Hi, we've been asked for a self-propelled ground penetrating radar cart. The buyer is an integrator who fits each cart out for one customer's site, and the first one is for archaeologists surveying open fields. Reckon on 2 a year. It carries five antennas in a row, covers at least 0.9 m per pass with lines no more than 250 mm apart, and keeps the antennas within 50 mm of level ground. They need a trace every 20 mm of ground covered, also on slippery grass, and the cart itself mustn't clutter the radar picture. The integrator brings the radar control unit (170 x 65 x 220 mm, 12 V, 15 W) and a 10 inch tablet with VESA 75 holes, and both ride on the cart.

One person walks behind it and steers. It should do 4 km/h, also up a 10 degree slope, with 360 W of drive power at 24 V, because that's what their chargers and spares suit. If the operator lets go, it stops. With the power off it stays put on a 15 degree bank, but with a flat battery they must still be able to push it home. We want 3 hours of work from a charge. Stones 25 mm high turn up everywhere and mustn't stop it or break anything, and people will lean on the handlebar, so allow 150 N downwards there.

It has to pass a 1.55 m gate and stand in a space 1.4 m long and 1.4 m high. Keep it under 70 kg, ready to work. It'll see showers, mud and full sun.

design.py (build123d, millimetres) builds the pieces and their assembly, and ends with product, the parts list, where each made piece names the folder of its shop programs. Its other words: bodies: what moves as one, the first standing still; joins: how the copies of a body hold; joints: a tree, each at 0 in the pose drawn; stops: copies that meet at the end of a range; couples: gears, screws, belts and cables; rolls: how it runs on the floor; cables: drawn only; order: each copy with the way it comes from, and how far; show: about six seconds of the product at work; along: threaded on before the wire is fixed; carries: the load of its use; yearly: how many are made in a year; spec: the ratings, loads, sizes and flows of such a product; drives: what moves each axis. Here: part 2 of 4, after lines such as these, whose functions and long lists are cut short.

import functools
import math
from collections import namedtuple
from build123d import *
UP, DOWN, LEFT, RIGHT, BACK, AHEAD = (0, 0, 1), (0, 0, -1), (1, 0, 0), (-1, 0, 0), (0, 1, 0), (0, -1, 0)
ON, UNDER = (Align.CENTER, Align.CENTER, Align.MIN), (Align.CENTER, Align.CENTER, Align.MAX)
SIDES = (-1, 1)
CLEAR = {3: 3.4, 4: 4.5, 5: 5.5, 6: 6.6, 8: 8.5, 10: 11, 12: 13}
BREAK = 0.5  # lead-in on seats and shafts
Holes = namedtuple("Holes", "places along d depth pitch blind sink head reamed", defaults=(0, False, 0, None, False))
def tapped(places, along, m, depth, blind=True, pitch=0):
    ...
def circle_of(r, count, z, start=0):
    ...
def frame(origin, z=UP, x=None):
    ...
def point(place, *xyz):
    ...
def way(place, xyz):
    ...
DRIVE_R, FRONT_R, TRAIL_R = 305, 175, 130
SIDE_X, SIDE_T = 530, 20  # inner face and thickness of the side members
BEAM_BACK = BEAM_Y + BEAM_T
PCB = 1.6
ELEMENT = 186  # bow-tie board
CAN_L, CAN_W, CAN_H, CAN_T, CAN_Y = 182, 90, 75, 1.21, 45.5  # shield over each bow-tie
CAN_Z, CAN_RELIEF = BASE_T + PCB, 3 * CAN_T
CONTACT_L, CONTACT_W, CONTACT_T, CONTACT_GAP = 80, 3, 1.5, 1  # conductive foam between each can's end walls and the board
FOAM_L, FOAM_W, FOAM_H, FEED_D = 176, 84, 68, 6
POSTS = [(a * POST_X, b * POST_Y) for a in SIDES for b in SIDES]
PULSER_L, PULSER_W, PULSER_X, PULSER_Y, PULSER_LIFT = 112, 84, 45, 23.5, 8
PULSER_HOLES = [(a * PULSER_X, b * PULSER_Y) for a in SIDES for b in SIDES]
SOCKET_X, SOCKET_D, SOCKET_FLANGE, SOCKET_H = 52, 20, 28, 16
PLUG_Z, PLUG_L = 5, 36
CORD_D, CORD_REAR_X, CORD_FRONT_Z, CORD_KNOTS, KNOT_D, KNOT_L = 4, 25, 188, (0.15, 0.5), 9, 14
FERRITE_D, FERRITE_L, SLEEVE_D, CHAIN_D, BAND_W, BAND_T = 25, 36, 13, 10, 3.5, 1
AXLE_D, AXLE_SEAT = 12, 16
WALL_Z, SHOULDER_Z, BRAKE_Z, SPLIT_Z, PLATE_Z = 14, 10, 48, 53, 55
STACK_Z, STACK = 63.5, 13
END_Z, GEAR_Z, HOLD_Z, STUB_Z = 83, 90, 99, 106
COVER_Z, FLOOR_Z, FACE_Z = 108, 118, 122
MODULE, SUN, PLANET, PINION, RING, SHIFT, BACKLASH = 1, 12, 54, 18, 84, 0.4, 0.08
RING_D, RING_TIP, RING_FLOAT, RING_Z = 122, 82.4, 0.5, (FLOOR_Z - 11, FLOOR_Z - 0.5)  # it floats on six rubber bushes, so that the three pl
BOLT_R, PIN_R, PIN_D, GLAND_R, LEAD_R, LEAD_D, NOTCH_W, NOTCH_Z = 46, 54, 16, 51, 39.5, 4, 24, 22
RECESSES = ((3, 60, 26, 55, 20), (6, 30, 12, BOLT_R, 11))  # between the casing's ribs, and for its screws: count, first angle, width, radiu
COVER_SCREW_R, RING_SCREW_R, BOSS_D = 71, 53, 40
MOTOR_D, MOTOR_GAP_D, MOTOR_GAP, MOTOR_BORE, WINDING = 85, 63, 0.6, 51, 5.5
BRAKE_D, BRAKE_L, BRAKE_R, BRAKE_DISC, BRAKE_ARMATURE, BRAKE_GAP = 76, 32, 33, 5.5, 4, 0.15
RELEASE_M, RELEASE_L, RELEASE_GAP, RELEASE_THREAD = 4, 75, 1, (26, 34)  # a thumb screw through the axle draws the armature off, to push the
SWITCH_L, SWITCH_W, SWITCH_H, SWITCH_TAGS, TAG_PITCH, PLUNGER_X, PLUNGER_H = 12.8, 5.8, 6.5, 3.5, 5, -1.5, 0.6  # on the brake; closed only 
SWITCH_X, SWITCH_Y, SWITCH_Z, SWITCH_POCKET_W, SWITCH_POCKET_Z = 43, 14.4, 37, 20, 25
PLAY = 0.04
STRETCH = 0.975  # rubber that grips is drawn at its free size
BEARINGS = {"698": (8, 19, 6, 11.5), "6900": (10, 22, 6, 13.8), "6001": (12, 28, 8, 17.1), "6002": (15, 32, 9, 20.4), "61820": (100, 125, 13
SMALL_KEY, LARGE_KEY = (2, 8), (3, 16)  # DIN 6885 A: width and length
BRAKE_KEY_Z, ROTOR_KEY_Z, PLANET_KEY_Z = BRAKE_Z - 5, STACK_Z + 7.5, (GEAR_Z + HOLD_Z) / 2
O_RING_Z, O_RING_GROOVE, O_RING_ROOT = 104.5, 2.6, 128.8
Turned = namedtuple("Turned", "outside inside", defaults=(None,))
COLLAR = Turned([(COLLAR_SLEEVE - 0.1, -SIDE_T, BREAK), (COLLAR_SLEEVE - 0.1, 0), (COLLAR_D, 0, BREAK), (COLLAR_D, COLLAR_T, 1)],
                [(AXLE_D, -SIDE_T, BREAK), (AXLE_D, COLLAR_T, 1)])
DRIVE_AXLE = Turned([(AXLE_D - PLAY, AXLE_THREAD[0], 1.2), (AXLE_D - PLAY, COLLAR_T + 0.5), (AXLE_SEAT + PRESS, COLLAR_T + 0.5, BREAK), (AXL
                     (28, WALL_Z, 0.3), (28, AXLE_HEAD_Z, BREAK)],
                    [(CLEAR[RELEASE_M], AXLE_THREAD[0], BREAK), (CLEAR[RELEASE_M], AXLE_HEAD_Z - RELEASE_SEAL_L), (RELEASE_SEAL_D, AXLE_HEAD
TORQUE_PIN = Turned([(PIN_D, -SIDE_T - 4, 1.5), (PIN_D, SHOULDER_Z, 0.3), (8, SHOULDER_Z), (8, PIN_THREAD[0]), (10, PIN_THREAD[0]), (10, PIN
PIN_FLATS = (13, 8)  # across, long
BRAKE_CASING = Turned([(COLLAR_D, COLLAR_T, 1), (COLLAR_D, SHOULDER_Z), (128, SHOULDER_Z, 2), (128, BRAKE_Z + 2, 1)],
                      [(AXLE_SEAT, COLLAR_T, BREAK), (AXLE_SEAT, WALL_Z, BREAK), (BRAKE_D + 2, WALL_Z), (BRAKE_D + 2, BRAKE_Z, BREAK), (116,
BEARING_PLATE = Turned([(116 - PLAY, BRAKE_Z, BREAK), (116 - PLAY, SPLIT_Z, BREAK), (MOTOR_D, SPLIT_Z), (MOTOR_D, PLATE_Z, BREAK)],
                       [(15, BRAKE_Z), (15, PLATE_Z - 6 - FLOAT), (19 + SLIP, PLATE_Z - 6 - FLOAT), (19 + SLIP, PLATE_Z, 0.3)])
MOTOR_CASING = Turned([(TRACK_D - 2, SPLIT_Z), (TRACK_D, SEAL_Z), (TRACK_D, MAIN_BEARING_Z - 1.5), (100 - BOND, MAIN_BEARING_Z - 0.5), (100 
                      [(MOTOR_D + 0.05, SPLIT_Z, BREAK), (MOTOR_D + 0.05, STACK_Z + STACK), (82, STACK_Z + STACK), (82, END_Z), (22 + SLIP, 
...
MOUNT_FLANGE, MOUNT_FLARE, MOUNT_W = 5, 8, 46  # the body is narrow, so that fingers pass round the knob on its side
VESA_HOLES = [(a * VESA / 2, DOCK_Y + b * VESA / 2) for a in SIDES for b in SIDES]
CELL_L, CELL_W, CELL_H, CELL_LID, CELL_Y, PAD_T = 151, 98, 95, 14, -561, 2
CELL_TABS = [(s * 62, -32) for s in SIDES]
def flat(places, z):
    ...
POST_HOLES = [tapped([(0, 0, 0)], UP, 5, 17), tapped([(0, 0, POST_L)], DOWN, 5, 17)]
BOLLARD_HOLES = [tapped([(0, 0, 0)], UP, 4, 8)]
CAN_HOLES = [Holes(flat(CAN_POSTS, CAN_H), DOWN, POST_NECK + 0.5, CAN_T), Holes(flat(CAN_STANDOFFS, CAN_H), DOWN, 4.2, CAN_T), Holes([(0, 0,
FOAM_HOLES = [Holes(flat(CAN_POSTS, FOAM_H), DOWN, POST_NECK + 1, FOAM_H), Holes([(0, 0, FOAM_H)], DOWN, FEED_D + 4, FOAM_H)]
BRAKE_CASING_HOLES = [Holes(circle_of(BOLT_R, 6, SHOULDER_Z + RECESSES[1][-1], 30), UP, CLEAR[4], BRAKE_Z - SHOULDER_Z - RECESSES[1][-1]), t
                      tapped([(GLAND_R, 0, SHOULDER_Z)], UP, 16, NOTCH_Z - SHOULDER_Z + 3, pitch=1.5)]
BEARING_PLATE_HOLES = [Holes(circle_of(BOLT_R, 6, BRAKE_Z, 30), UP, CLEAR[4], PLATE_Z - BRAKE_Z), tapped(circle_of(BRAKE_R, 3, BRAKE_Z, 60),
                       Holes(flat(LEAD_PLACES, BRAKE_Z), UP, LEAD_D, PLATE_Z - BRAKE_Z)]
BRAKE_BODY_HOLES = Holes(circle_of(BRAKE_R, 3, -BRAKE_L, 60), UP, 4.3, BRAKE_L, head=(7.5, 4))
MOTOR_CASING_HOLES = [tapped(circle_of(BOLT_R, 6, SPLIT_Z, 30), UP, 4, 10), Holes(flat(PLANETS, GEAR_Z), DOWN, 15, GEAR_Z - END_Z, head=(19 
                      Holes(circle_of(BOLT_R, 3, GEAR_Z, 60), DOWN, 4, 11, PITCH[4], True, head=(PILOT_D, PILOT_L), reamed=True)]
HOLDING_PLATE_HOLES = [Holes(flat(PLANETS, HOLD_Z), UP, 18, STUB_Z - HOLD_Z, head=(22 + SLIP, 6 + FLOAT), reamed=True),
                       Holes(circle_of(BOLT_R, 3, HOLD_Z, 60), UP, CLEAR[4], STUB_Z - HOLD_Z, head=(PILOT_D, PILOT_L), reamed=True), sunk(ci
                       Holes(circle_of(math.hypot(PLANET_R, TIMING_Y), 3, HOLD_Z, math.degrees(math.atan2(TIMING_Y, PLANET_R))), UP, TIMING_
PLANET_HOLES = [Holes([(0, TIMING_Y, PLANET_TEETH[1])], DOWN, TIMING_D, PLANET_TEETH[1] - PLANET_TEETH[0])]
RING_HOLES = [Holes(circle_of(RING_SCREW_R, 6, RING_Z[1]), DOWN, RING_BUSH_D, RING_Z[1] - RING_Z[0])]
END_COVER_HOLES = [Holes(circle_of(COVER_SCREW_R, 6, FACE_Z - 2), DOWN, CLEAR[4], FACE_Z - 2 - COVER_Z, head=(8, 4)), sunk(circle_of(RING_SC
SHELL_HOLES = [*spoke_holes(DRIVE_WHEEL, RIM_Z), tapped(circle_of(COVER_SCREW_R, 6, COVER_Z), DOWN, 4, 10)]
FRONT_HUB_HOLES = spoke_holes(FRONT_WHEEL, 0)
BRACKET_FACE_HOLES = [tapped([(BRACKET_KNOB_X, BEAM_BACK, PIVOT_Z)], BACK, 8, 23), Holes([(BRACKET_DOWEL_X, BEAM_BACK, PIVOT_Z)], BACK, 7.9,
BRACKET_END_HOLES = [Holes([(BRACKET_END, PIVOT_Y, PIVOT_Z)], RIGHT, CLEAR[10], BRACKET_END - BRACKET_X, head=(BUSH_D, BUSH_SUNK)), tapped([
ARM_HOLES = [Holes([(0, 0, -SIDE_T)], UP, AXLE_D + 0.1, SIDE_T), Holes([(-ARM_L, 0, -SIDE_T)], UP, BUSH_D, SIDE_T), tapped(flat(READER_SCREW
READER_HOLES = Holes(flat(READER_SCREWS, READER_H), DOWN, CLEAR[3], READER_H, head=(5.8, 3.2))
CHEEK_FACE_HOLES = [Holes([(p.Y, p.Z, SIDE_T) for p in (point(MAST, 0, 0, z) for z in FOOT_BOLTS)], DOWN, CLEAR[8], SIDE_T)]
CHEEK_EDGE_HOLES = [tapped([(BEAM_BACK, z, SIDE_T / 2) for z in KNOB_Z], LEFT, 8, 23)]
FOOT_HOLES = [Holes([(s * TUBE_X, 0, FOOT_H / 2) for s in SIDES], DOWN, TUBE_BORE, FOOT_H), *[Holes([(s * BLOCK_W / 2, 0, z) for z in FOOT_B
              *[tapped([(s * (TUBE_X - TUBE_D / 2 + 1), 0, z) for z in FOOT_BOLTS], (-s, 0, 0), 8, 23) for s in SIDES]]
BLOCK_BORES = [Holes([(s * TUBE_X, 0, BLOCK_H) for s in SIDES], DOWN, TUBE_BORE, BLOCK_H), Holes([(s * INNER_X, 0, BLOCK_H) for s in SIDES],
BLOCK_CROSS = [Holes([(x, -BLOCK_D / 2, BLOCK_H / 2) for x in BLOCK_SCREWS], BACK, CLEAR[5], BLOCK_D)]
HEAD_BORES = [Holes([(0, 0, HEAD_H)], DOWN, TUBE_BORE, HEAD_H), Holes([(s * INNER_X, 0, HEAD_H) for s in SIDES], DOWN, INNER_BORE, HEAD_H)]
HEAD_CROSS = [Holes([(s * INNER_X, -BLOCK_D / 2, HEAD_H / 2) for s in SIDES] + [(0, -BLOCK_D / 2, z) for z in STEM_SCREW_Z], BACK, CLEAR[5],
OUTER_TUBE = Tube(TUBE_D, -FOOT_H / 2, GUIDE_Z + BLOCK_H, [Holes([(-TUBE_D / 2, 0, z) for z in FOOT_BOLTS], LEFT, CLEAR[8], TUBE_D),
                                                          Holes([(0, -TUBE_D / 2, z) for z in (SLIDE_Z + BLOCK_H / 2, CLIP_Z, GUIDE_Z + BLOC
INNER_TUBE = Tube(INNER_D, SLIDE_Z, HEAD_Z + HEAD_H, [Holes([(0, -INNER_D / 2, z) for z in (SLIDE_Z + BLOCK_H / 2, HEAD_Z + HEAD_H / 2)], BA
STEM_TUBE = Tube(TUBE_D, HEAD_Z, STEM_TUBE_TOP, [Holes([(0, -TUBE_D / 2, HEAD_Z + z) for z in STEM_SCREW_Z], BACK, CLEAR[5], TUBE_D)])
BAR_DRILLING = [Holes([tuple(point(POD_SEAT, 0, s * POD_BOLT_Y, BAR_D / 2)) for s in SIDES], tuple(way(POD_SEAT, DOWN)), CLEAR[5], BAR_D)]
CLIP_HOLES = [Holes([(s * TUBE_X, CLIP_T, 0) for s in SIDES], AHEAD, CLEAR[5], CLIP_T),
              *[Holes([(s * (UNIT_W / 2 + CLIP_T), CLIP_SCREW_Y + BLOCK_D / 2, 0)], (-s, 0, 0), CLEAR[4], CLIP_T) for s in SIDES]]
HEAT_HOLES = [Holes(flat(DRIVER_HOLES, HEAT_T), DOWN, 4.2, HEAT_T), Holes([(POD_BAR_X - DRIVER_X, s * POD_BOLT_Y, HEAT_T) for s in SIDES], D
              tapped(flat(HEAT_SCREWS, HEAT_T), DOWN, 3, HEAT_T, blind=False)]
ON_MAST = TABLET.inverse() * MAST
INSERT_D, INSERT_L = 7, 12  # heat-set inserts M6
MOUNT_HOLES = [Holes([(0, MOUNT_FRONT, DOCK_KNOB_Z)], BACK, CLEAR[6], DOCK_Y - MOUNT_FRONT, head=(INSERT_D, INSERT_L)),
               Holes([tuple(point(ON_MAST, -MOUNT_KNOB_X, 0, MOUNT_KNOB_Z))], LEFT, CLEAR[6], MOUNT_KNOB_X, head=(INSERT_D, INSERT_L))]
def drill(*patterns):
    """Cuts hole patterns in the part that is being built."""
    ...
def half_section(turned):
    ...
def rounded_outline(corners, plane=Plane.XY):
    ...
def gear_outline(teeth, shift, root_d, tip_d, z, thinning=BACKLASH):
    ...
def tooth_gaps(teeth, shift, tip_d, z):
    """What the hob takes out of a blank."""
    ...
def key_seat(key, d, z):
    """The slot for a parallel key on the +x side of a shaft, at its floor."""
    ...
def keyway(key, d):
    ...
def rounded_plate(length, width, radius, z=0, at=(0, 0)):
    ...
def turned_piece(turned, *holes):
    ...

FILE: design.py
def make_element_board():
    with BuildPart() as board:
        extrude(rounded_plate(ELEMENT, ELEMENT, 2), PCB)
        drill(Holes(flat(POSTS, PCB), DOWN, CLEAR[5], PCB))
    return board.part


def make_pulser_board():
    with BuildPart() as board:
        extrude(rounded_plate(PULSER_L, PULSER_W, 3), PCB)
        drill(Holes(flat(PULSER_HOLES, PCB), DOWN, 3.2, PCB))
    return board.part


def channel(width, height, wall, plane):
    """Section of a sheet bent to a U, open downward, with an inside radius of one wall."""
    with BuildSketch(plane) as section:
        Rectangle(width, height, align=(Align.CENTER, Align.MIN))
        fillet(section.vertices().group_by(Axis.Y)[-1], 2 * wall)
        RectangleRounded(width - 2 * wall, 2 * (height - wall), wall, mode=Mode.SUBTRACT)
    return section.sketch


def make_shield_can():
    with BuildPart() as can:
        extrude(channel(CAN_L, CAN_H - CONTACT_GAP, CAN_T, Plane((0, 0, CONTACT_GAP), z_dir=AHEAD, x_dir=LEFT)), CAN_W / 2 - CAN_RELIEF, both=True)
        extrude(channel(CAN_W, CAN_H, CAN_T, Plane.YZ), CAN_L / 2 - CAN_RELIEF, both=True)
        drill(*CAN_HOLES)
    return can.part


def make_absorber():
    with BuildPart() as foam:
        Box(FOAM_L, FOAM_W, FOAM_H, align=ON)
        drill(*FOAM_HOLES)
    return foam.part


def make_antenna_post():
    return turned_piece(ANTENNA_POST, *POST_HOLES)


def make_bollard():
    return turned_piece(BOLLARD, *BOLLARD_HOLES)


# ---- Hub motor
def make_collar():
    return turned_piece(COLLAR)


def make_drive_axle():
    return turned_piece(DRIVE_AXLE)


def spanner_flats(across, z):
    with BuildSketch(Plane.XY.offset(z)) as flats:
        with GridLocations(0, across + 6, 1, 2):
            Rectangle(30, 6)
    return flats.sketch


def make_torque_pin():
    with BuildPart() as pin:
        revolve(half_section(TORQUE_PIN), axis=Axis.Z)
        extrude(spanner_flats(PIN_FLATS[0], TORQUE_PIN.outside[0][1]), PIN_FLATS[1], mode=Mode.SUBTRACT)
    return pin.part


def cable_notch():
    return rounded_plate(NOTCH_W, NOTCH_W, 6, NOTCH_Z, (GLAND_R + 5 - NOTCH_W / 2, 0))


def switch_pocket():
    return rounded_plate(NOTCH_W, SWITCH_POCKET_W, 5, SWITCH_POCKET_Z, (SWITCH_X - 1, SWITCH_Y + (SWITCH_W - SWITCH_POCKET_W) / 2 + 1))


def casing_recesses(count, first, width, radius):
    """Slots that run out at the rim."""
    with BuildSketch(Plane.XY.offset(SHOULDER_Z)) as recesses:
        with PolarLocations(radius + 10, count, first):
            SlotCenterToCenter(20, width)
    return recesses.sketch


def make_brake_casing():
    with BuildPart() as casing:
        revolve(half_section(BRAKE_CASING), axis=Axis.Z)
        extrude(cable_notch(), BRAKE_Z - NOTCH_Z, mode=Mode.SUBTRACT)
        extrude(switch_pocket(), BRAKE_Z - SWITCH_POCKET_Z, mode=Mode.SUBTRACT)
        for *pattern, depth in RECESSES:
            extrude(casing_recesses(*pattern), depth, mode=Mode.SUBTRACT)
        drill(*BRAKE_CASING_HOLES)
    return casing.part


def make_bearing_plate():
    return turned_piece(BEARING_PLATE, *BEARING_PLATE_HOLES)


def make_motor_casing():
    return turned_piece(MOTOR_CASING, *MOTOR_CASING_HOLES)


def make_holding_plate():
    return turned_piece(HOLDING_PLATE, *HOLDING_PLATE_HOLES)


def make_gear_post():
    return turned_piece(GEAR_POST)


def make_rotor_shaft():
    with BuildPart() as shaft:
        revolve(half_section(ROTOR_SHAFT), axis=Axis.Z)
        extrude(tooth_gaps(SUN, SHIFT, SUN_TIP, SUN_TEETH[0]), SUN_TEETH[1] - SUN_TEETH[0], dir=UP, mode=Mode.SUBTRACT)
        extrude(key_seat(SMALL_KEY, 8, BRAKE_KEY_Z), 3, mode=Mode.SUBTRACT)
        extrude(key_seat(LARGE_KEY, 10, ROTOR_KEY_Z), 3, mode=Mode.SUBTRACT)
    return shaft.part


def make_rotor_hub():
    with BuildPart() as hub:
        revolve(half_section(ROTOR_HUB), axis=Axis.Z)
        extrude(keyway(LARGE_KEY, 10), ROTOR_END_Z, mode=Mode.SUBTRACT)
    return hub.part


def make_rotor_spacer():
    return turned_piece(ROTOR_SPACER)


def make_planet_shaft():
    with BuildPart() as shaft:
        revolve(half_section(PLANET_SHAFT), axis=Axis.Z)
        extrude(tooth_gaps(PINION, 0, PINION_TIP, PINION_TEETH[0]), PINION_TEETH[1] - PINION_TEETH[0], dir=UP, mode=Mode.SUBTRACT)
        extrude(key_seat(SMALL_KEY, 8, PLANET_KEY_Z), 3, mode=Mode.SUBTRACT)
    return shaft.part


def make_planet_wheel():
    with BuildPart() as wheel:
        revolve(half_section(PLANET_WHEEL), axis=Axis.Z)
        extrude(tooth_gaps(PLANET, -SHIFT, PLANET_TIP, PLANET_TEETH[0]), PLANET_TEETH[1] - PLANET_TEETH[0], dir=UP, mode=Mode.SUBTRACT)
        extrude(keyway(SMALL_KEY, 8), HOLD_Z, mode=Mode.SUBTRACT)
        drill(*PLANET_HOLES)
    return wheel.part


def ring_teeth():
    return gear_outline(RING, 0, RING_TIP - 0.4, MODULE * (RING + 2.5), RING_Z[0], -BACKLASH)


def make_ring_gear():
    with BuildPart() as ring:
        revolve(half_section(RING_GEAR), axis=Axis.Z)
        extrude(ring_teeth(), RING_Z[1] - RING_Z[0], dir=UP, mode=Mode.SUBTRACT)
        drill(*RING_HOLES)
    return ring.part


def make_hub_shell():
    return turned_piece(SHELL, *SHELL_HOLES)


def make_end_cover():
    with BuildPart() as cover:
        revolve(half_section(END_COVER), axis=Axis.Z)
        with BuildSketch(Plane.XY.offset(COVER_Z)):  # room for the ring gear, round the bearing boss
            Circle(RING_D / 2 + RING_FLOAT)
            Circle(BOSS_D / 2, mode=Mode.SUBTRACT)
        extrude(amount=FLOOR_Z - COVER_Z, mode=Mode.SUBTRACT)
        drill(*END_COVER_HOLES)
    return cover.part


# ---- Front wheels and measuring wheel
def make_front_hub():
    return turned_piece(FRONT_HUB, *FRONT_HUB_HOLES)


def make_stub_axle():
    with BuildPart() as axle:
        revolve(half_section(STUB_AXLE), axis=Axis.Z)
        extrude(spanner_flats(STUB_FLATS, STUB_HEAD_Z), -6, mode=Mode.SUBTRACT)
    return axle.part


def make_inner_spacer():
    return turned_piece(INNER_SPACER)


def make_axle_spacer():
    return turned_piece(AXLE_SPACER)


def make_outer_spacer():
    return turned_piece(OUTER_SPACER)


def make_arm_bush():
    return turned_piece(ARM_BUSH)


def make_arm_bracket():
    rear = BEAM_BACK + BRACKET_DEEP
    with BuildPart() as bracket:
        with BuildSketch(Plane.YZ.offset(BRACKET_X)):
            Polygon((BEAM_BACK, BRACKET_LOW), (rear, BRACKET_LOW), (rear, BRACKET_TOP - BRACKET_DEEP * math.tan(math.radians(BRACKET_SLOPE))), (BEAM_BACK, BRACKET_TOP), align=None)
        extrude(amount=BRACKET_END - BRACKET_X)
        drill(*BRACKET_FACE_HOLES, *BRACKET_END_HOLES)
    return bracket.part


def arm_outline():
    lobes = [(x - ARM_L, y) for a in (-ARM_RISE, ARM_DROOP) for x, y, _ in circle_of(STOP_R, 1, 0, a)]
    with BuildSketch() as outline:
        SlotCenterPoint((-ARM_L / 2, 0), (0, 0), ARM_W)
        with Locations(*lobes):  # round the ends of the stop's slot
            Circle(LOBE_R)
        for x, y in lobes:
            fillet(outline.vertices().sort_by_distance((x, y, 0))[:2], 15)
    return outline.sketch


def stop_slot():
    play = math.degrees(STOP_PLAY / STOP_R)
    with BuildSketch(Plane.XY.offset(-SIDE_T)) as slot:
        SlotArc(CenterArc((-ARM_L, 0), STOP_R, play - ARM_RISE, ARM_RISE + ARM_DROOP - 2 * play), STOP_D + 2 * STOP_PLAY)
    return slot.sketch


def make_trailing_arm():
    with BuildPart() as arm:
        extrude(arm_outline(), SIDE_T, dir=DOWN)
        extrude(stop_slot(), STOP_DEEP, dir=UP, mode=Mode.SUBTRACT)
        drill(*ARM_HOLES)
    return arm.part


# ---- Mast
def make_mast_cheek():
    with BuildPart() as cheek:
        extrude(rounded_outline(CHEEK_OUTLINE), SIDE_T, dir=UP)
        drill(*CHEEK_FACE_HOLES, *CHEEK_EDGE_HOLES)
    return cheek.part


def make_mast_foot():
    with BuildPart() as foot:
        Box(BLOCK_W, BLOCK_D, FOOT_H)
        drill(*FOOT_HOLES)
    return foot.part


def make_mast_block():
    with BuildPart() as block:
        extrude(rounded_plate(BLOCK_W, BLOCK_D, BLOCK_R), BLOCK_H)
        drill(*BLOCK_BORES, *BLOCK_CROSS)
    return block.part


def make_head_block():
    with BuildPart() as block:
        extrude(rounded_plate(HEAD_W, BLOCK_D, BLOCK_R), HEAD_H)
        drill(*HEAD_BORES, *HEAD_CROSS)
    return block.part


def mast_tube(tube):
    with BuildPart() as piece:
        with BuildSketch(Plane.XY.offset(tube.low)):
            Circle(tube.d / 2)
            Circle(tube.d / 2 - TUBE_WALL, mode=Mode.SUBTRACT)
        extrude(amount=tube.high - tube.low)
        drill(*tube.holes)
    return piece.part


def make_outer_tube():
    return mast_tube(OUTER_TUBE)


def make_inner_tube():
    return mast_tube(INNER_TUBE)


def make_stem_tube():
    return mast_tube(STEM_TUBE)


def make_unit_clip():
    deep = UNIT_D + CLIP_T
    with BuildPart() as clip:
        extrude(channel(UNIT_W + 2 * CLIP_T, deep, CLIP_T, Plane((0, -UNIT_D, 0))), CLIP_H / 2, both=True)
        drill(*CLIP_HOLES)
    return clip.part


def make_handlebar():
    with BuildPart() as bar:
        with BuildLine() as path:
            FilletPolyline(*BAR_PATH, radius=BAR_BEND)
        with BuildSketch(Plane(BAR_PATH[0], z_dir=BAR_IN)):
            Circle(BAR_D / 2)
            Circle(BAR_D / 2 - BAR_WALL, mode=Mode.SUBTRACT)
        sweep(path=path.wire())
        drill(*BAR_DRILLING)
    return bar.part


# ---- Joystick pod
def pod_sections(rows, wall=0):
    """The pod's outline at each height; with a wall, the room inside."""
    lift = {POD_LOW: wall, POD_HIGH: -wall}
    return [rounded_plate(front - rear - 2 * inset, width - 2 * inset, r - inset, z + lift.get(z, 0), ((rear + front) / 2, 0))
            for z, rear, front, width, r in rows for inset in [wall * (0.5 if z in lift else 1.2 if z else 1)]]

def pod_rim(outer, inner):
    _, rear, front, width, r = POD_ABOVE[0]
    with BuildSketch() as rim:
        with Locations(((rear + front) / 2, 0)):
            RectangleRounded(front - rear - 2 * outer, width - 2 * outer, r - outer)
            RectangleRounded(front - rear - 2 * inner, width - 2 * inner, r - inner, mode=Mode.SUBTRACT)
    return rim.sketch


def pod_half(rows, *bulges):
    """One half's skin, hollow but for the three screw bosses."""
    with BuildPart() as room:
        loft(pod_sections(rows, POD_WALL))
        with Locations(*POD_SCREWS):
            Cylinder(5.5, 100, mode=Mode.SUBTRACT)
    with BuildPart() as half:
        loft(pod_sections(rows))
        for bulge in bulges:
            add(bulge)
        add(room.part, mode=Mode.SUBTRACT)
    return half.part


def make_pod_base():
    stop = frame(STOP_AT, RIGHT, BACK)
    with BuildPart() as panel:  # flat for the stop button
        extrude(stop * rounded_plate(30, 30, 8), -20)
    with BuildPart() as base:
        add(pod_half(POD_BELOW, panel.part))
        extrude(stop * rounded_plate(24, 24, 5, -POD_WALL), -20, mode=Mode.SUBTRACT)
        extrude(pod_rim(1.7, POD_WALL), TONGUE_H)  # tongue
        extrude(rounded_plate(FIN_L + 1.5, FIN_W + 1.5, 1, POD_LOW, (DRIVER_X + FIN_X, 0)), POD_WALL, mode=Mode.SUBTRACT)  # window for the fins
        drill(Holes(flat(POD_SCREWS, POD_LOW), UP, 3.4, -POD_LOW, head=(7, -POD_LOW - 5)), Holes([POD_GLAND], UP, 20.5, POD_WALL), Holes([STOP_AT], LEFT, 16.4, POD_WALL),
              Holes([(POD_BAR_X, s * POD_BOLT_Y, POD_LOW) for s in SIDES], UP, CLEAR[5], POD_WALL), Holes([(DRIVER_X + x, y, POD_LOW) for x, y in HEAT_SCREWS], UP, CLEAR[3], POD_WALL))
    return base.part


def make_pod_cover():
    with BuildPart() as turret:  # holds the joystick upright
        with Locations(STICK_SEAT):
            Cylinder(TURRET_D / 2, 32, align=UNDER)
        fillet(turret.edges().sort_by(Axis.Z)[-1], 1)
    with BuildPart() as cover:
        add(pod_half(POD_ABOVE, turret.part))
        with Locations(STICK_SEAT):
            Cylinder(STICK_D / 2 + 0.3, 32, align=UNDER, mode=Mode.SUBTRACT)
        extrude(pod_rim(1.4, POD_WALL + 1.5), TONGUE_H + POD_SEAL_T - POD_SEAL_SQUEEZE, mode=Mode.SUBTRACT)  # rebate for the tongue and its seal
        with BuildSketch(Plane.XY.offset(POD_HIGH)):
            with Locations((KEYPAD_X, KEYPAD_LEAD_Y)):
                SlotOverall(*KEYPAD_SLOT)
        extrude(amount=-POD_WALL, mode=Mode.SUBTRACT)
        drill(Holes(flat(POD_SCREWS, 0), UP, 2.3, 12), Holes([tuple(point(STICK_SEAT, *p)) for p in STICK_SCREWS], tuple(way(STICK_SEAT, DOWN)), 2.3, 11))
    return cover.part


def make_pod_saddle():
    with BuildPart() as saddle:
        extrude(rounded_plate(SADDLE_L, SADDLE_W, 4, SADDLE_H), 4 - SADDLE_H)
        Cylinder(BAR_D / 2, SADDLE_W, rotation=(90, 0, 0), mode=Mode.SUBTRACT)
        drill(Holes([(0, s * POD_BOLT_Y, SADDLE_H) for s in SIDES], DOWN, CLEAR[5], SADDLE_H))
    return saddle.part


def make_heat_plate():
    with BuildPart() as plate:
        extrude(rounded_plate(DRIVER_L, HEAT_W, DRIVER_R), HEAT_T)
        with Locations((FIN_X, 0)):
            with GridLocations(0, FIN_PITCH, 1, FINS):
                Box(FIN_L, FIN_T, FIN_H, align=UNDER)
        drill(*HEAT_HOLES)
    return plate.part


def make_drive_board():
    with BuildPart() as board:
        extrude(rounded_plate(DRIVER_L, DRIVER_W, DRIVER_R), PCB)
        drill(Holes(flat(DRIVER_HOLES, PCB), DOWN, 3.2, PCB))
    return board.part


# ---- Tablet mount
def make_tablet_dock():
    with BuildPart() as dock:
        extrude(rounded_plate(*DOCK_BASE, 0, (0, DOCK_Y)), -DOCK_RIM)
        loft([rounded_plate(*DOCK_BASE, -DOCK_RIM, (0, DOCK_Y)), rounded_plate(*DOCK_TOP, -DOCK_H, (0, DOCK_TOP_Y))])
        with Locations((0, DOCK_Y, -DOCK_H)):
            Cylinder(DOCK_SPIGOT / 2, DOCK_SPIGOT_L, align=UNDER)
        chamfer(dock.edges().group_by(Axis.Z)[0], 1)
        drill(Holes(flat(VESA_HOLES, -DOCK_H), UP, CLEAR[4], DOCK_H, head=(8.5, DOCK_H - 6)))  # VESA 75
    return dock.part


def make_tablet_mount():
    low, middle, body = STEM_Z + STEM_H / 2 + 2, (0, DOCK_TOP_Y), (MOUNT_W, *DOCK_TOP[1:])
    with BuildPart() as mount:
        extrude(rounded_plate(*body, -DOCK_H, middle), -MOUNT_T)
        chamfer(mount.edges().group_by(Axis.Z)[0], 4)
        extrude(rounded_plate(*DOCK_TOP, -DOCK_H, middle), -MOUNT_FLANGE)
        loft([rounded_plate(*DOCK_TOP, -DOCK_H - MOUNT_FLANGE, middle), rounded_plate(*body, -DOCK_H - MOUNT_FLANGE - MOUNT_FLARE, middle)])
        with Locations(ON_MAST * Pos(0, 0, low)):  # socket on the stem tube
            Cylinder(MOUNT_SOCKET / 2, STEM_TUBE_TOP + 18 - low, align=ON)
        with Locations(ON_MAST * frame((0, 0, MOUNT_KNOB_Z), RIGHT)):
            Cylinder(8, MOUNT_KNOB_X, align=ON)
        with Locations((0, DOCK_Y, -DOCK_H)):
            Cylinder(DOCK_SPIGOT / 2 + 0.2, DOCK_SPIGOT_L + 1, align=UNDER, mode=Mode.SUBTRACT)
        with Locations(ON_MAST * Pos(0, 0, STEM_TUBE_TOP)):
            Cylinder(TUBE_D / 2 + 0.2, 60, align=UNDER, mode=Mode.SUBTRACT)
        drill(*MOUNT_HOLES)
    return mount.part


# ---- Standard parts
def hexagon(across, z=0):
    with BuildSketch(Plane.XY.offset(z)) as section:
        RegularPolygon(across / 2, 6, major_radius=False)
    return section.sketch


def make_screw(kind, m, length):
    """ISO 4762 cap, ISO 10642 countersunk, ISO 7380 button or ISO 4017 hexagon head."""
    key = {3: 2.5, 4: 3, 5: 4, 6: 5, 8: 6, 10: 8, 12: 10}[m]
    with BuildPart() as screw:
        Cylinder(m / 2, length, align=UNDER)
        chamfer(screw.edges().sort_by(Axis.Z)[0], 0.12 * m)
        if kind == "ISO4762":
            Cylinder({3: 5.5, 4: 7, 5: 8.5, 6: 10, 10: 16}[m] / 2, m, align=ON)
            extrude(hexagon(key, m), -0.55 * m, mode=Mode.SUBTRACT)
        elif kind == "ISO10642":
            Cone(m / 2, 1.12 * m, 0.62 * m, align=UNDER)
            extrude(hexagon(0.62 * m), -0.42 * m, mode=Mode.SUBTRACT)
        elif kind == "ISO7380":
            Cylinder(0.95 * m, 0.55 * m, align=ON)
            fillet(screw.edges().sort_by(Axis.Z)[-1], 0.45 * m)
            extrude(hexagon(0.62 * m, 0.55 * m), -0.35 * m, mode=Mode.SUBTRACT)
        else:
            extrude(hexagon({8: 13, 10: 16, 12: 18}[m]), 0.64 * m)
    return screw.part


def make_tapping_screw():
    with BuildPart() as screw:
        revolve(half_section(Turned([(0.6, -13), (2.9, -10.7), (2.9, 0), (5.5, 0), (5.5, 2.4, 0.9)])), axis=Axis.Z)
        with Locations((0, 0, 2.4)):
            Box(2.8, 0.7, 2, mode=Mode.SUBTRACT)
            Box(0.7, 2.8, 2, mode=Mode.SUBTRACT)
    return screw.part


def make_locknut(m):
    across, tall = {5: (8, 4.7), 10: (16, 9), 12: (18, 10.8)}[m]
    with BuildPart() as nut:
        extrude(hexagon(across), tall)
        Cylinder(0.47 * across, tall + 0.3 * m, align=ON)
        Cylinder(m / 2, 4 * m, mode=Mode.SUBTRACT)
    return nut.part


def make_washer(bore, d, thick):
    return turned_piece(Turned([(d, 0), (d, thick)], [(bore, 0), (bore, thick)]))


def make_insert():
    return turned_piece(Turned([(INSERT_D, -INSERT_L), (INSERT_D, 0)], [(6, -INSERT_L), (6, 0)]))


def make_dowel(d, length):
    return turned_piece(Turned([(d, 0, 0.4), (d, length, 0.4)]))


def make_key(key):
    with BuildPart() as piece:
        with BuildSketch():
            SlotOverall(key[1], key[0])
        extrude(amount=key[0])
        chamfer(piece.edges().group_by(Axis.Z)[0] + piece.edges().group_by(Axis.Z)[-1], 0.2)
    return piece.part


def make_inner_ring(size):
    d, _, wide, shoulder = BEARINGS[size]
    return turned_piece(Turned([(shoulder, 0), (shoulder, wide)], [(d, 0, 0.3), (d, wide, 0.3)]))


def make_outer_ring(size):
    """The outer ring with its balls and the two shields or seals, which lie a little below its faces."""
    d, outside, wide, shoulder = BEARINGS[size]
    land = outside - (shoulder - d)
    return turned_piece(Turned([(outside, 0, 0.3), (outside, wide, 0.3)], [(land, 0), (land, 0.3), (shoulder + 0.1, 0.3), (shoulder + 0.1, wide - 0.3), (land, wide - 0.3), (land, wide)]))


def make_lip_seal():
    """Rotary shaft seal 100 x 120 x 12, type A, at its free size."""
    with BuildPart() as seal:
        with BuildSketch(Plane.XZ):
            Polygon((59.3, 0), (60.15, 1.2), (60.15, 10.8), (59.3, 12), (57.4, 12), (57.2, 3.4), (53.6, 3.4), (53.6, 9.1), (54.3, 10), (53.6, 11.4), (52.8, 11.4), (49.7, 8.6), (52.5, 3.4), (52.6, 0), align=None)
        revolve(axis=Axis.Z)
    return seal.part


def make_o_ring():
    with BuildPart() as ring:
        Torus((O_RING_ROOT + 132) / 4, 1)
    return ring.part


def make_star_knob(d, m, stud):
    """DIN 6336, with a stud."""
    tall = 0.65 * d
    with BuildPart() as knob:
        with BuildSketch(Plane.XY.offset(tall / 2)) as star:
            Circle(d / 2)
            with PolarLocations(0.56 * d, 7):
                Circle(0.15 * d, mode=Mode.SUBTRACT)
            fillet(star.vertices(), 0.06 * d)
        extrude(amount=tall / 2)
        chamfer(knob.edges().group_by(Axis.Z)[-1], 0.04 * d)
        Cylinder(0.18 * d, tall / 2, align=ON)
        Cylinder(m / 2, stud, align=UNDER)
    return knob.part


def make_release_screw():
    """With a low knurled head, as DIN 653."""
    with BuildPart() as screw:
        revolve(half_section(Turned([(RELEASE_M, -RELEASE_L, BREAK), (RELEASE_M, 0), (16, 0, BREAK), (16, 3.5, BREAK)])), axis=Axis.Z)
        with PolarLocations(8, 24):
            Box(0.6, 0.6, 8, rotation=(0, 0, 45), mode=Mode.SUBTRACT)
    return screw.part


def make_gland(m, across, tall, cable, thread):
    with BuildPart() as gland:
        revolve(half_section(Turned([(m, -thread, 0.7), (m, 0), (across - 0.6, 0), (across - 0.6, tall, 0.2 * across)], [(cable, -thread), (cable, tall)])), axis=Axis.Z)
        for z, high in ((1, 4), (6, 0.3 * tall)):
            extrude(hexagon(across, z), high)
        Cylinder(cable / 2, 2 * tall, mode=Mode.SUBTRACT)
    return gland.part


def make_grommet():
    return turned_piece(Turned([(9, -CAN_T - 1.5, BREAK), (9, -CAN_T), (FEED_D, -CAN_T), (FEED_D, 0), (9, 0), (9, 1.5, BREAK)], [(4, -CAN_T - 1.5), (4, 1.5)]))


def make_lead_bush():
    return turned_piece(Turned([(LEAD_D + 1, BRAKE_Z - 1), (LEAD_D + 1, BRAKE_Z), (LEAD_D - PLAY, BRAKE_Z), (LEAD_D - PLAY, PLATE_Z)], [(LEAD_D - 1, BRAKE_Z - 1), (LEAD_D - 1, PLATE_Z)]))


def make_panel_nut(m, across, thick):
    with BuildPart() as nut:
        extrude(hexagon(across), thick)
        Cylinder(m / 2, 2 * thick, mode=Mode.SUBTRACT)
    return nut.part


# ---- Frameless motor and spring brake
def make_stator_stack():
    with BuildPart() as stack:
        with BuildSketch():
            Circle(MOTOR_D / 2)
            Circle(MOTOR_GAP_D / 2, mode=Mode.SUBTRACT)
            with PolarLocations(MOTOR_GAP_D / 2, 18):
                Rectangle(2.4, 1.2, mode=Mode.SUBTRACT)  # slot mouths
        extrude(amount=STACK)
    return stack.part


def make_stator_windings():
    with BuildPart() as windings:
        for z in (-WINDING, STACK):
            with BuildSketch(Plane.XY.offset(z)):
                Circle(MOTOR_D / 2 - 2.2)
                Circle(MOTOR_GAP_D / 2 + 1.3, mode=Mode.SUBTRACT)
            extrude(amount=WINDING)
        with Locations((0, 0, -WINDING), (0, 0, STACK + WINDING)):
            with PolarLocations(MOTOR_GAP_D / 2 + 5, 18, 10):
                Box(10, 1, 1.5 * WINDING, mode=Mode.SUBTRACT)  # between the coils
    return windings.part


def make_hall_board():
    with BuildPart() as board:
        with BuildSketch(Plane.XY.offset(-WINDING)):
            SlotArc(CenterArc((0, 0), MOTOR_GAP_D / 2 + 5, -60, 120), 9.2)
        extrude(amount=-1.2)
        with Locations((0, 0, -WINDING)):
            with PolarLocations(MOTOR_GAP_D / 2 + 0.75, 3, -24, 48, endpoint=True):  # sensors 120 electrical degrees apart
                Box(0.7, 2.8, WINDING - 0.2, align=ON)
    return board.part


def make_magnet_rotor():
    outer = MOTOR_GAP_D / 2 - MOTOR_GAP
    with BuildPart() as rotor:
        with BuildSketch(Plane.XY.offset(-2)):
            Circle(outer)
            Circle(MOTOR_BORE / 2, mode=Mode.SUBTRACT)
            with PolarLocations(outer, 20):
                Rectangle(6, 0.5, mode=Mode.SUBTRACT)  # between the magnets
        extrude(amount=STACK + 4)
    return rotor.part


def make_brake_body():
    """Coil body on three sleeves; it hangs below z = 0."""
    coil = -BRAKE_DISC - BRAKE_ARMATURE - BRAKE_GAP
    with BuildPart() as body:
        revolve(half_section(Turned([(BRAKE_D, -BRAKE_L, 0.6), (BRAKE_D, coil)], [(47.5, -BRAKE_L), (47.5, 1.6 - BRAKE_L), (19, 1.6 - BRAKE_L), (19, coil)])), axis=Axis.Z)
        with PolarLocations(BRAKE_R, 3, 60):
            Cylinder(3.5, -coil, align=UNDER)
        with Locations((SWITCH_X - 1, SWITCH_Y - SWITCH_W / 2, SWITCH_Z - BRAKE_Z)):  # ear for the release switch
            Box(SWITCH_L + 2, 1.5, SWITCH_H, align=(Align.CENTER, Align.MAX, Align.MAX))
        drill(BRAKE_BODY_HOLES)
    return body.part


def make_brake_armature():
    """Its boss has the thread for the release screw, and its lug the setting screw that works the release switch."""
    low, (tip, floor) = -BRAKE_DISC - BRAKE_ARMATURE, (z - BRAKE_Z for z in RELEASE_THREAD)
    with BuildPart() as armature:
        revolve(half_section(Turned([(18.6, tip, BREAK), (18.6, low), (BRAKE_D - 1, low), (BRAKE_D - 1, -BRAKE_DISC)], [(RELEASE_M, tip, BREAK), (RELEASE_M, floor), (15, floor), (15, -BRAKE_DISC)])), axis=Axis.Z)
        with Locations((SWITCH_X + PLUNGER_X, SWITCH_Y, low)):
            Cylinder(1.5, BRAKE_Z + low - SWITCH_Z - PLUNGER_H, align=UNDER)
            with Locations((-3, 0)):
                Box(12, SWITCH_W, BRAKE_ARMATURE, align=ON)
        drill(Holes(circle_of(BRAKE_R, 3, low, 60), UP, 7.4, BRAKE_ARMATURE))
    return armature.part


def make_release_switch():
    """Snap switch with 0.05 of differential travel; it hangs below z = 0."""
    with BuildPart() as switch:
        Box(SWITCH_L, SWITCH_W, SWITCH_H, align=UNDER)
        with Locations((PLUNGER_X, 0)):
            Cylinder(0.8, PLUNGER_H, align=ON)
        with Locations((0, 0, -SWITCH_H)):
            with GridLocations(TAG_PITCH, 0, 2, 1):
                Box(2, 0.5, SWITCH_TAGS, align=UNDER)
    return switch.part


def make_brake_disc():
    with BuildPart() as disc:
        revolve(half_section(Turned([(14, -10), (14, -BRAKE_DISC), (57, -BRAKE_DISC), (57, 0)], [(8, -10), (8, 0)])), axis=Axis.Z)
        extrude(keyway(SMALL_KEY, 8), -10, mode=Mode.SUBTRACT)
    return disc.part


# ---- Wheels
def spoke_path(wheel, outbound):
    """Head, elbow and nipple seat of a spoke that lies in its own XZ plane."""
    turn, bed = math.radians(wheel.cross * 720 / wheel.spokes), wheel.rim_in + RIM_BED
    reach = math.hypot(bed * math.cos(turn) - wheel.hole_r, bed * math.sin(turn))
    elbow = wheel.flange_t + (wheel.stand_off if outbound else SPOKE_BEND)
    return Vector(0, 0, 0), Vector(0, 0, elbow), Vector(reach, 0, -wheel.flange_in if outbound else wheel.flange_in + wheel.flange_t)


def spoke_places(wheel, outbound):
    places = []
    for k in range(wheel.spokes):
        side, lead = (-1) ** k, (-1) ** (k // 2)
        if (lead > 0) == outbound:
            angle = 360 * k / wheel.spokes
            (hole,), (bed,) = circle_of(wheel.hole_r, 1, 0, angle - lead * wheel.cross * 720 / wheel.spokes), circle_of(wheel.rim_in + RIM_BED, 1, 0, angle)
            head = side * (wheel.flange_in + (0 if outbound else wheel.flange_t))
            places.append(frame((*hole[:2], head), (0, 0, side * lead), Vector(bed) - Vector(hole)))
    return places


def nipple_places(wheel):
    return [place * frame(end, end - elbow) for outbound in (True, False) for _, elbow, end in [spoke_path(wheel, outbound)] for place in spoke_places(wheel, outbound)]


def make_spoke(wheel, outbound):
    with BuildPart() as spoke:
        with BuildLine() as path:
            FilletPolyline(*spoke_path(wheel, outbound), radius=SPOKE_BEND)
        with BuildSketch():
            Circle(SPOKE_D / 2)
        sweep(path=path.wire())
        Cone(1.4, 2, 1.2, align=UNDER)
    return spoke.part


def make_nipple():
    return turned_piece(Turned([(NIPPLE_D, 2 - NIPPLE_L), (NIPPLE_D, 0), (6.5, 0), (6.5, 2)], [(SPOKE_D, 2 - NIPPLE_L), (SPOKE_D, 2)]))


def valve_place(wheel):
    return Rot(0, 0, 180 / wheel.spokes + 180) * frame((wheel.seat_r + 1, 0, 0), RIGHT)


def make_rim(wheel):
    w = wheel.rim_w / 2
    half = [(wheel.rim_in, 6), (wheel.rim_in + 5.5, w - 1.5), (wheel.rim_out, w), (wheel.rim_out, w - 2), (wheel.seat_r, w - 2), (wheel.seat_r, 7), (wheel.rim_in + RIM_BED + 1, 5)]
    with BuildPart() as rim:
        with BuildSketch(Plane.XZ):
            Polygon(*half, *[(r, -z) for r, z in half[::-1]], align=None)
        revolve(axis=Axis.Z)
        with Locations(*nipple_places(wheel)):
            Cylinder(NIPPLE_D / 2 + 0.25, 10, mode=Mode.SUBTRACT)
            Cylinder(3.6, NIPPLE_L + 8, align=ON, mode=Mode.SUBTRACT)
        with Locations(valve_place(wheel)):
            Cylinder(4.25, 30, align=ON, mode=Mode.SUBTRACT)
    return rim.part


def tyre_section(radius, width, seat_r, flange_r, bead_w, grooves, groove):
    """A round casing on its beads, with grooves that run all round at the given angles from the crown."""
    middle = radius - width / 2
    with BuildSketch(Plane.XZ) as section:
        with Locations((middle, 0)):
            Circle(width / 2)
        Rectangle(2 * flange_r, width + 2, mode=Mode.SUBTRACT)
        with Locations((seat_r, 0)):
            Rectangle(flange_r - seat_r + 2, bead_w, align=(Align.MIN, Align.CENTER))
        with Locations((middle, 0)):
            Circle(width / 2 - groove[1] - 2.5, mode=Mode.SUBTRACT)
            with Locations(*[Rot(0, 0, s * a) * Pos(width / 2, 0) for a in grooves for s in SIDES]):
                Rectangle(2 * groove[1], groove[0], mode=Mode.SUBTRACT)
    return section.sketch


def cross_groove(radius, width, groove):
    """One cut across a block tread."""
    with BuildPart() as cut:
        with BuildSketch(Plane.XZ):
            with Locations((radius - width / 2, 0)):
                Circle(width / 2 + 1)
                Circle(width / 2 - groove[1] + 0.3, mode=Mode.SUBTRACT)
                Rectangle(0.3 * width, 2 * width, mode=Mode.SUBTRACT)
                Rectangle(width, 2 * width, align=(Align.MAX, Align.CENTER), mode=Mode.SUBTRACT)
        extrude(amount=groove[0] / 2, both=True)
    return cut.part


def make_spoked_tyre(wheel, grooves, groove, blocks=0, stretch=1):
    with BuildPart() as tyre:
        revolve(tyre_section(wheel.radius, wheel.tyre_w, stretch * wheel.seat_r, wheel.rim_out + 0.3, wheel.rim_w - 4, grooves, groove), axis=Axis.Z)
        if blocks:
            cut = cross_groove(wheel.radius, wheel.tyre_w, groove)
            with PolarLocations(0, blocks, 180 / blocks):
                add(cut, mode=Mode.SUBTRACT)
        with Locations(valve_place(wheel)):
            Cylinder(4, 38, align=ON)
    return tyre.part


def make_trail_tyre():
    groove, blocks = (5, 3.5), 36
    cut = cross_groove(TRAIL_R, TRAIL_W, groove)
    with BuildPart() as tyre:
        revolve(tyre_section(TRAIL_R, TRAIL_W, TRAIL_SEAT, TRAIL_SEAT + 10, 50, (9, 28, 48), groove), axis=Axis.Z)
        with PolarLocations(0, blocks, 180 / blocks - ARM_DROP):
            add(cut, mode=Mode.SUBTRACT)
    return tyre.part


def make_trail_rim():
    d, m = 2 * TRAIL_SEAT, TRAIL_MID
    with BuildPart() as rim:
        revolve(half_section(Turned([(d + 20, m - 27), (d + 20, m - 25), (d, m - 25), (d, m + 25), (d + 20, m + 25), (d + 20, m + 27)],
                                    [(d - 3, m - 27), (d - 3, m - 1.5), (TRAIL_HUB - 2, m - 1.5), (TRAIL_HUB - 2, m + 1.5), (d - 3, m + 1.5), (d - 3, m + 27)])), axis=Axis.Z)
        near, far = ENCODER_Z, STAND_OFF + HUB_L - 1
        revolve(half_section(Turned([(TRAIL_HUB - 0.1, near, BREAK), (TRAIL_HUB - 0.1, far)], [(17.2, near), (17.2, near + 8), (32, near + 8), (32, far - 8), (17.2, far - 8), (17.2, far)])), axis=Axis.Z)
    return rim.part


def make_trail_core():
    """Inner rings of the wheel's two bearings and the tube between them."""
    near, far = WASHER_T, STAND_OFF + HUB_L
    return turned_piece(Turned([(17.1, near), (17.1, near + 9.1), (20, near + 9.1), (20, far - 9.1), (17.1, far - 9.1), (17.1, far)], [(AXLE_D, near), (AXLE_D, far)]))


def make_encoder_reader():
    with BuildPart() as reader:
        extrude(rounded_plate(25, 35, 1.5, at=(-ENCODER_D / 2 - ENCODER_GAP - 12.5, 0)), READER_H)
        drill(READER_HOLES)
    return reader.part


def make_axle_cap():
    return turned_piece(Turned([(16, 0), (16, 14), (13, 20, 1.5)], [(AXLE_D, 0), (AXLE_D, 12), (0, 12)]))


# ---- Connectors, cords and batteries
def make_socket():
    with BuildPart() as socket:
        extrude(rounded_plate(SOCKET_FLANGE, SOCKET_FLANGE, 3), 2.5)
        revolve(half_section(Turned([(SOCKET_D, -12, 0.6), (SOCKET_D, SOCKET_H, 0.6)])), axis=Axis.Z)
        with Locations((0, 0, SOCKET_H)):
            Cylinder(7.5, 8, align=UNDER, mode=Mode.SUBTRACT)
            with Locations((7.5, 0)):
                Box(2, 2.5, 8, align=UNDER, mode=Mode.SUBTRACT)  # keyway
    return socket.part


def make_plug():
    engaged = SOCKET_H - PLUG_Z
    with BuildPart() as plug:
        revolve(half_section(Turned([(27, 0, 1), (27, 17, 1), (21, 17), (21, 23), (24, 23, BREAK), (24, PLUG_L, 1)], [(SOCKET_D, 0), (SOCKET_D, engaged), (0, engaged)])), axis=Axis.Z)
        with Locations((0, 0, 8.5)):
            with PolarLocations(14, 12):
                Cylinder(1.5, 12, mode=Mode.SUBTRACT)  # finger grip
    return plug.part


def boot_end(boot, beyond=0):
    """Where the boot's bend ends, and so far beyond it; it leans toward -x."""
    return Pos(-boot.radius, 0, boot.straight) * Rot(0, -boot.angle, 0) * Pos(boot.radius, 0, beyond)


def boot_tip(boot):
    return boot_end(boot, boot.ferrite + FERRITE_L + boot.tail)


def make_boot(boot):
    a, b = boot.ferrite, boot.ferrite + FERRITE_L
    upper = turned_piece(Turned([(SLEEVE_D, 0), (SLEEVE_D, a - 6), (FERRITE_D, a + 3), (FERRITE_D, b - 3), (SLEEVE_D + 1, b + 4), (SLEEVE_D + 1, b + boot.tail)], [(CHAIN_D, 0), (CHAIN_D, b + boot.tail)]))
    taper = min(boot.straight, 45)
    with BuildPart() as piece:
        revolve(half_section(Turned([(21, 0), (19, 0.45 * taper), (SLEEVE_D, 0.9 * taper), (SLEEVE_D, boot.straight)], [(CHAIN_D, 0), (CHAIN_D, boot.straight)])), axis=Axis.Z)
        if boot.angle:
            revolve(piece.faces().sort_by(Axis.Z)[-1], Axis((-boot.radius, 0, boot.straight), AHEAD), boot.angle)
        with Locations(boot_end(boot)):
            add(upper)
        for at, d in ((at_z(0.45 * taper - BAND_W), 19), (boot_end(boot, b - 5 - BAND_W), FERRITE_D)):  # tie bands on the neck and the ferrite
            with Locations(at):
                add(make_washer(CHAIN_D, d + 2 * BAND_T, BAND_W))
    return piece.part


def make_dust_cap():
    return turned_piece(Turned([(27, 0, 0.6), (27, 14, 1.5)], [(SOCKET_D, 0), (SOCKET_D, SOCKET_H - PLUG_Z), (0, SOCKET_H - PLUG_Z)]))


def make_small_plug():
    return turned_piece(Turned([(12, -8, BREAK), (12, 0), (16, 0, BREAK), (16, 14, BREAK), (14, 14), (14, 36), (8, SMALL_PLUG_L)]))


LINK_L, LINK_NUT_L, LINK_NOSE, LEAD_CABLE, TRUNK_CABLE, FUSE_L, BRANCH_L, SMALL_PLUG_L = 116, 20, (11.5, 6), 8.5, 13, 60, 36, 52
Link = namedtuple("Link", "thread key")  # no two mate: the coupling thread, and the angle between the two keys
RIGHT_LINK, LEFT_LINK, BATTERY_LINK = Link(16, 120), Link(16, 180), Link(18, 90)
LINK_THREAD = ((LINK_L - LINK_NUT_L) / 2, LINK_L / 2)


def link_grip(link):
    return [(11, 0), (13, 14), (21, 18), (21, 40), (link.thread + 1, 43), (link.thread + 1, 46), (link.thread, 46), (link.thread, LINK_L / 2)]


def link_nose(link, play=0):
    with BuildSketch(Plane.XY.offset(LINK_L / 2)) as nose:
        Circle(LINK_NOSE[0] / 2 + play)
        with Locations(Rot(0, 0, 0), Rot(0, 0, link.key)):
            Rectangle(LINK_NOSE[0] / 2 + 1 + play, 2 + 2 * play, align=(Align.MIN, Align.CENTER))
    return nose.sketch


def make_lead_plug(link):
    with BuildPart() as plug:
        revolve(half_section(Turned(link_grip(link))), axis=Axis.Z)
        extrude(link_nose(link), LINK_NOSE[1])
        Cylinder(LEAD_CABLE / 2, LINK_L, align=ON, mode=Mode.SUBTRACT)
    return plug.part


def make_lead_socket(link):
    with BuildPart() as socket:
        revolve(half_section(Turned([(d, LINK_L - z) for d, z in link_grip(link)[::-1]])), axis=Axis.Z)
        extrude(link_nose(link, 0.1), LINK_NOSE[1] + 0.2, mode=Mode.SUBTRACT)
        Cylinder(LEAD_CABLE / 2, LINK_L, align=ON, mode=Mode.SUBTRACT)
    return socket.part


def make_coupling_nut(link):
    ends = (LINK_THREAD[0], LINK_THREAD[0] + LINK_NUT_L)
    return turned_piece(Turned([(link.thread + 4, z, 1) for z in ends], [(link.thread, z) for z in ends]))


def make_fuse_holder():
    return turned_piece(Turned([(8, 0), (15, 8), (15, FUSE_L - 8), (8, FUSE_L)]))


def make_branch_boot():
    return turned_piece(Turned([(TRUNK_CABLE + 2, 0), (TRUNK_CABLE + 2, 8), (21, 16), (21, BRANCH_L)], [(TRUNK_CABLE, 0), (TRUNK_CABLE, 8), (19, 16), (19, BRANCH_L)]))


def make_cord_knot():
    return turned_piece(Turned([(KNOT_D, s * KNOT_L / 2, 1.5) for s in SIDES], [(CORD_D, s * KNOT_L / 2) for s in SIDES]))


def make_battery_case():
    with BuildPart() as case:
        extrude(rounded_plate(CELL_L, CELL_W, 4), CELL_H - CELL_LID)
    return case.part


def make_battery_lid():
    with BuildPart() as lid:
        extrude(rounded_plate(CELL_L, CELL_W, 4, CELL_H - CELL_LID), CELL_LID)
        chamfer(lid.edges().group_by(Axis.Z)[-1], 1.5)
        extrude(rounded_plate(CELL_L - 24, 30, 3, CELL_H, (0, 22)), -0.8, mode=Mode.SUBTRACT)  # cover of the cell vents
        for x, y in CELL_TABS:
            with Locations(frame((x, y, CELL_H), UP, (-x, 0, 0))):  # 6.3 mm tabs, pointing inward
                Box(4, 7, 5, align=ON)
                with Locations((6, 0, 4)):
                    Box(10, 6.3, 0.8)
    return lid.part


def make_spade():
    with BuildPart() as spade:
        Box(22, 9.5, 5, align=(Align.MIN, Align.CENTER, Align.CENTER))
        fillet(spade.edges().filter_by(Axis.X), 1.5)
        Box(16, 6.3, 0.8, mode=Mode.SUBTRACT)
    return spade.part


def make_block(length, width, height, radius, edge=0):
    with BuildPart() as block:
        extrude(rounded_plate(length, width, radius), height)
        if edge:
            fillet(block.edges().group_by(Axis.Z)[-1], edge)
    return block.part


def make_band(corners, thick, width, head=False):
    """A strap drawn tight round an outline."""
    inside = rounded_outline(corners)
    outside = offset(inside, thick)
    with BuildPart() as band:
        extrude(outside, width / 2, both=True)
        if head:
            with Locations((corners[0][0] - thick, -8)):
                Box(5.6, 8, 7.9, align=(Align.MAX, Align.CENTER, Align.CENTER))
        extrude(inside, width, both=True, mode=Mode.SUBTRACT)
    return band.part


PACK_FRONT = -BLOCK_D / 2 - PACK_D
PACK_LOOP = [(a * PACK_W / 2, y, TUBE_D / 2) for a, y in ((-1, PACK_FRONT), (1, PACK_FRONT), (1, TUBE_D / 2), (-1, TUBE_D / 2))]
STRAP_LOOP = [(a * ROUTER_W / 2, ROUTER_Y + b * ROUTER_D / 2, 4) for a, b in ((-1, -1), (1, -1), (1, 1), (-1, 1))]
UNIT_THREADS = [tapped([(s * TUBE_X, -BLOCK_D / 2, z) for z in (CLIP_Z, GUIDE_Z + BLOCK_H / 2) for s in SIDES], AHEAD, 5, 13),
                *[tapped([(s * UNIT_W / 2, CLIP_SCREW_Y, CLIP_Z)], (-s, 0, 0), 4, 8) for s in SIDES],
                *[tapped([at], tuple(-Vector(out)), 12, 9, pitch=1) for at, out in UNIT_PORTS]]


def make_control_unit():
    with BuildPart() as unit:
        with BuildSketch(Plane.XY.offset(UNIT_Z)):
            with Locations((0, UNIT_FRONT + UNIT_D / 2)):
                RectangleRounded(UNIT_W, UNIT_D, UNIT_R)
            with Locations(*[(s * x, UNIT_FRONT) for s in SIDES for x in (66, 73)], *[(s * UNIT_W / 2, y) for s in SIDES for y in (-36, -70)]):
                Rectangle(2.5, 2.5, mode=Mode.SUBTRACT)  # grooves of the extruded case
        extrude(amount=UNIT_H)
        with BuildSketch(*[Plane.XY.offset(UNIT_Z + z) for z in (UNIT_END, UNIT_H - UNIT_END - SEAM)]):  # seams of its end plates
            with Locations((0, UNIT_FRONT + UNIT_D / 2)):
                Rectangle(UNIT_W + 2, UNIT_D + 2)
                RectangleRounded(UNIT_W - 2 * SEAM, UNIT_D - 2 * SEAM, UNIT_R - SEAM, mode=Mode.SUBTRACT)
        extrude(amount=SEAM, mode=Mode.SUBTRACT)
        with Locations(UNIT_SOCKET):
            Box(SOCKET_FLANGE, SOCKET_FLANGE, 2.5, align=UNDER)
            Cylinder(SOCKET_D / 2, SOCKET_H, align=UNDER)
        drill(*UNIT_THREADS)
    return unit.part


def make_tube_plug(d, wall):
    """Hollow; its ribs are drawn at their free size."""
    ribs = d - 2 * wall + 0.4
    return turned_piece(Turned([(ribs, -8, BREAK), (ribs, 0), (d, 0), (d, 1.5, BREAK)], [(ribs - 2.8, -8), (ribs - 2.8, 0), (0, 0)]))


def make_saddle_washer():
    gap = BLOCK_D / 2 - CLIP_T
    with BuildPart() as washer:
        with Locations(frame((0, -gap, 0), BACK)):
            Cylinder(8, 6, align=ON)
            Cylinder(CLEAR[5] / 2, 6, align=ON, mode=Mode.SUBTRACT)
        Cylinder(TUBE_D / 2, 20, mode=Mode.SUBTRACT)
    return washer.part


# ---- Stem, grip, joystick, stop button, tablet
STEM_SCREWS = [(a * 12, -STEM_REACH - 9, b * 16) for a in SIDES for b in SIDES]
STEM_THREADS = [tapped([(x, 1 - STEM_REACH, z) for x, _, z in STEM_SCREWS], BACK, 5, 9), tapped([(1, 20, s * 10) for s in SIDES], LEFT, 5, 9, blind=False)]


def make_stem():
    with BuildPart() as stem:
        Cylinder(17, STEM_H)
        with Locations((0, 19)):
            Box(20, 16, STEM_H - 4)
        with Locations(frame((0, 0, 0), AHEAD)):
            Cylinder(15, STEM_REACH - 10, align=ON)
        with BuildSketch(Plane.XZ.offset(STEM_REACH - 1)):
            RectangleRounded(38, 44, 6)
        extrude(amount=-15)
        Cylinder(TUBE_D / 2, STEM_H, mode=Mode.SUBTRACT)
        with Locations((0, 20)):
            Box(2, 20, STEM_H, mode=Mode.SUBTRACT)  # slit
        with Locations((0, -STEM_REACH)):
            Cylinder(BAR_D / 2, 50, rotation=(0, 90, 0), mode=Mode.SUBTRACT)
        drill(*STEM_THREADS, Holes([(-10, 20, s * 10) for s in SIDES], LEFT, CLEAR[5], 9))
    return stem.part


def make_stem_plate():
    with BuildPart() as plate:
        with BuildSketch(Plane.XZ.offset(STEM_REACH + 1)):
            RectangleRounded(38, 44, 6)
        extrude(amount=14)
        with Locations((0, -STEM_REACH)):
            Cylinder(BAR_D / 2, 50, rotation=(0, 90, 0), mode=Mode.SUBTRACT)
        drill(Holes([(x, y - 6, z) for x, y, z in STEM_SCREWS], BACK, CLEAR[5], 14, head=(9, 6)))
    return plate.part


def make_grip():
    return turned_piece(Turned([(36, -GRIP_L, 1), (36, 5 - GRIP_L, 1), (30, 5 - GRIP_L), (31, -GRIP_L / 2), (30, -8), (32, -6), (32, 4, 3)], [(STRETCH * BAR_D, -GRIP_L), (STRETCH * BAR_D, 0), (0, 0)]))


def make_joystick_body():
    """Drop-in Hall joystick: a flange that seals and is screwed down from outside, and a round seat for the gimbal."""
    with BuildPart() as body:
        revolve(half_section(Turned([(STICK_D, -26, 1), (STICK_D, 0), (TURRET_D - 1, 0), (TURRET_D - 1, STICK_FLANGE, BREAK)])), axis=Axis.Z)
        drill(Holes(STICK_SCREWS, UP, 3.2, STICK_FLANGE))
        with Locations((0, 0, GIMBAL_Z)):
            Sphere(12.1, mode=Mode.SUBTRACT)
    return body.part


def make_joystick_gimbal():
    with BuildPart() as gimbal:
        with Locations((0, 0, GIMBAL_Z)):
            Sphere(12)
            Cylinder(13, 9, mode=Mode.INTERSECT)
            Sphere(9.1, mode=Mode.SUBTRACT)
    return gimbal.part


def make_joystick_lever():
    with BuildPart() as lever:
        with Locations((0, 0, GIMBAL_Z)):
            Sphere(9)
        revolve(half_section(Turned([(9, 5), (11, SKIRT_Z - 2), (SKIRT_D, SKIRT_Z), (SKIRT_D, SKIRT_Z + 2), (14, SKIRT_Z + 7), (13, STICK_H - STICK_BALL / 2)])), axis=Axis.Z)
        with Locations((0, 0, STICK_H - STICK_BALL / 2)):
            Sphere(STICK_BALL / 2)
    return lever.part


def make_pod_seal():
    with BuildPart() as seal:
        extrude(pod_rim(1.6, 1.6 + POD_SEAL_T), POD_SEAL_T)
    return seal.part


def make_keypad():
    with BuildPart() as pad:
        extrude(rounded_plate(KEYPAD_L, KEYPAD_W, 8), 1)
        with Locations((-6, 0, 1)):
            with PolarLocations(10, 3):  # power, and a lower or higher top speed; no key drives the cart
                Cylinder(5.5, 0.6, align=ON)
        with Locations((15, 0, 1)):
            with GridLocations(0, 6, 1, 5):  # charge lamps
                Box(5, 3.5, 0.3, align=ON)
    return pad.part


def make_stop_body():
    with BuildPart() as body:
        revolve(half_section(Turned([(15, -28), (15, -9.5), (16, -9.5), (16, 0), (20, 0), (20, 5, 1)])), axis=Axis.Z)
        with Locations((0, 0, 5)):
            Cylinder(6.7, STOP_TRAVEL + 3, align=UNDER, mode=Mode.SUBTRACT)
        with Locations((0, 0, -28)):
            with GridLocations(7, 9, 2, 2):
                Box(2.8, 0.5, 6, align=UNDER)
    return body.part


def make_stop_head():
    with BuildPart() as head:
        revolve(half_section(Turned([(13.2, 2), (13.2, 13), (30, 13, 1), (30, 27)])), axis=Axis.Z)
        fillet(head.edges().sort_by(Axis.Z)[-1], 7)
    return head.part


TABLET_THREADS = [tapped(flat(VESA_HOLES, 0), UP, 4, 8), tapped([(TABLET_W / 2, TABLET_PORT_Y, TABLET_T / 2 + 1)], RIGHT, 12, 9, pitch=1)]


def make_tablet():
    with BuildPart() as tablet:
        extrude(rounded_plate(TABLET_W, TABLET_H, 12), TABLET_T)
        chamfer(tablet.edges().group_by(Axis.Z)[0], 3)
        with BuildSketch(Plane.XY.offset(-8)):  # corner guards
            with GridLocations(TABLET_W - 30, TABLET_H - 30, 2, 2):
                RectangleRounded(40, 40, 12)
        extrude(amount=TABLET_T + 6)
        extrude(rounded_plate(110, 30, 4, at=(35, -64)), -5)  # battery door
        with Locations((0, -TABLET_H / 2, TABLET_T / 2 + 2)):
            with GridLocations(62, 0, 3, 1):  # port flaps
                Box(52, 2, 9)
        drill(*TABLET_THREADS)
    return tablet.part
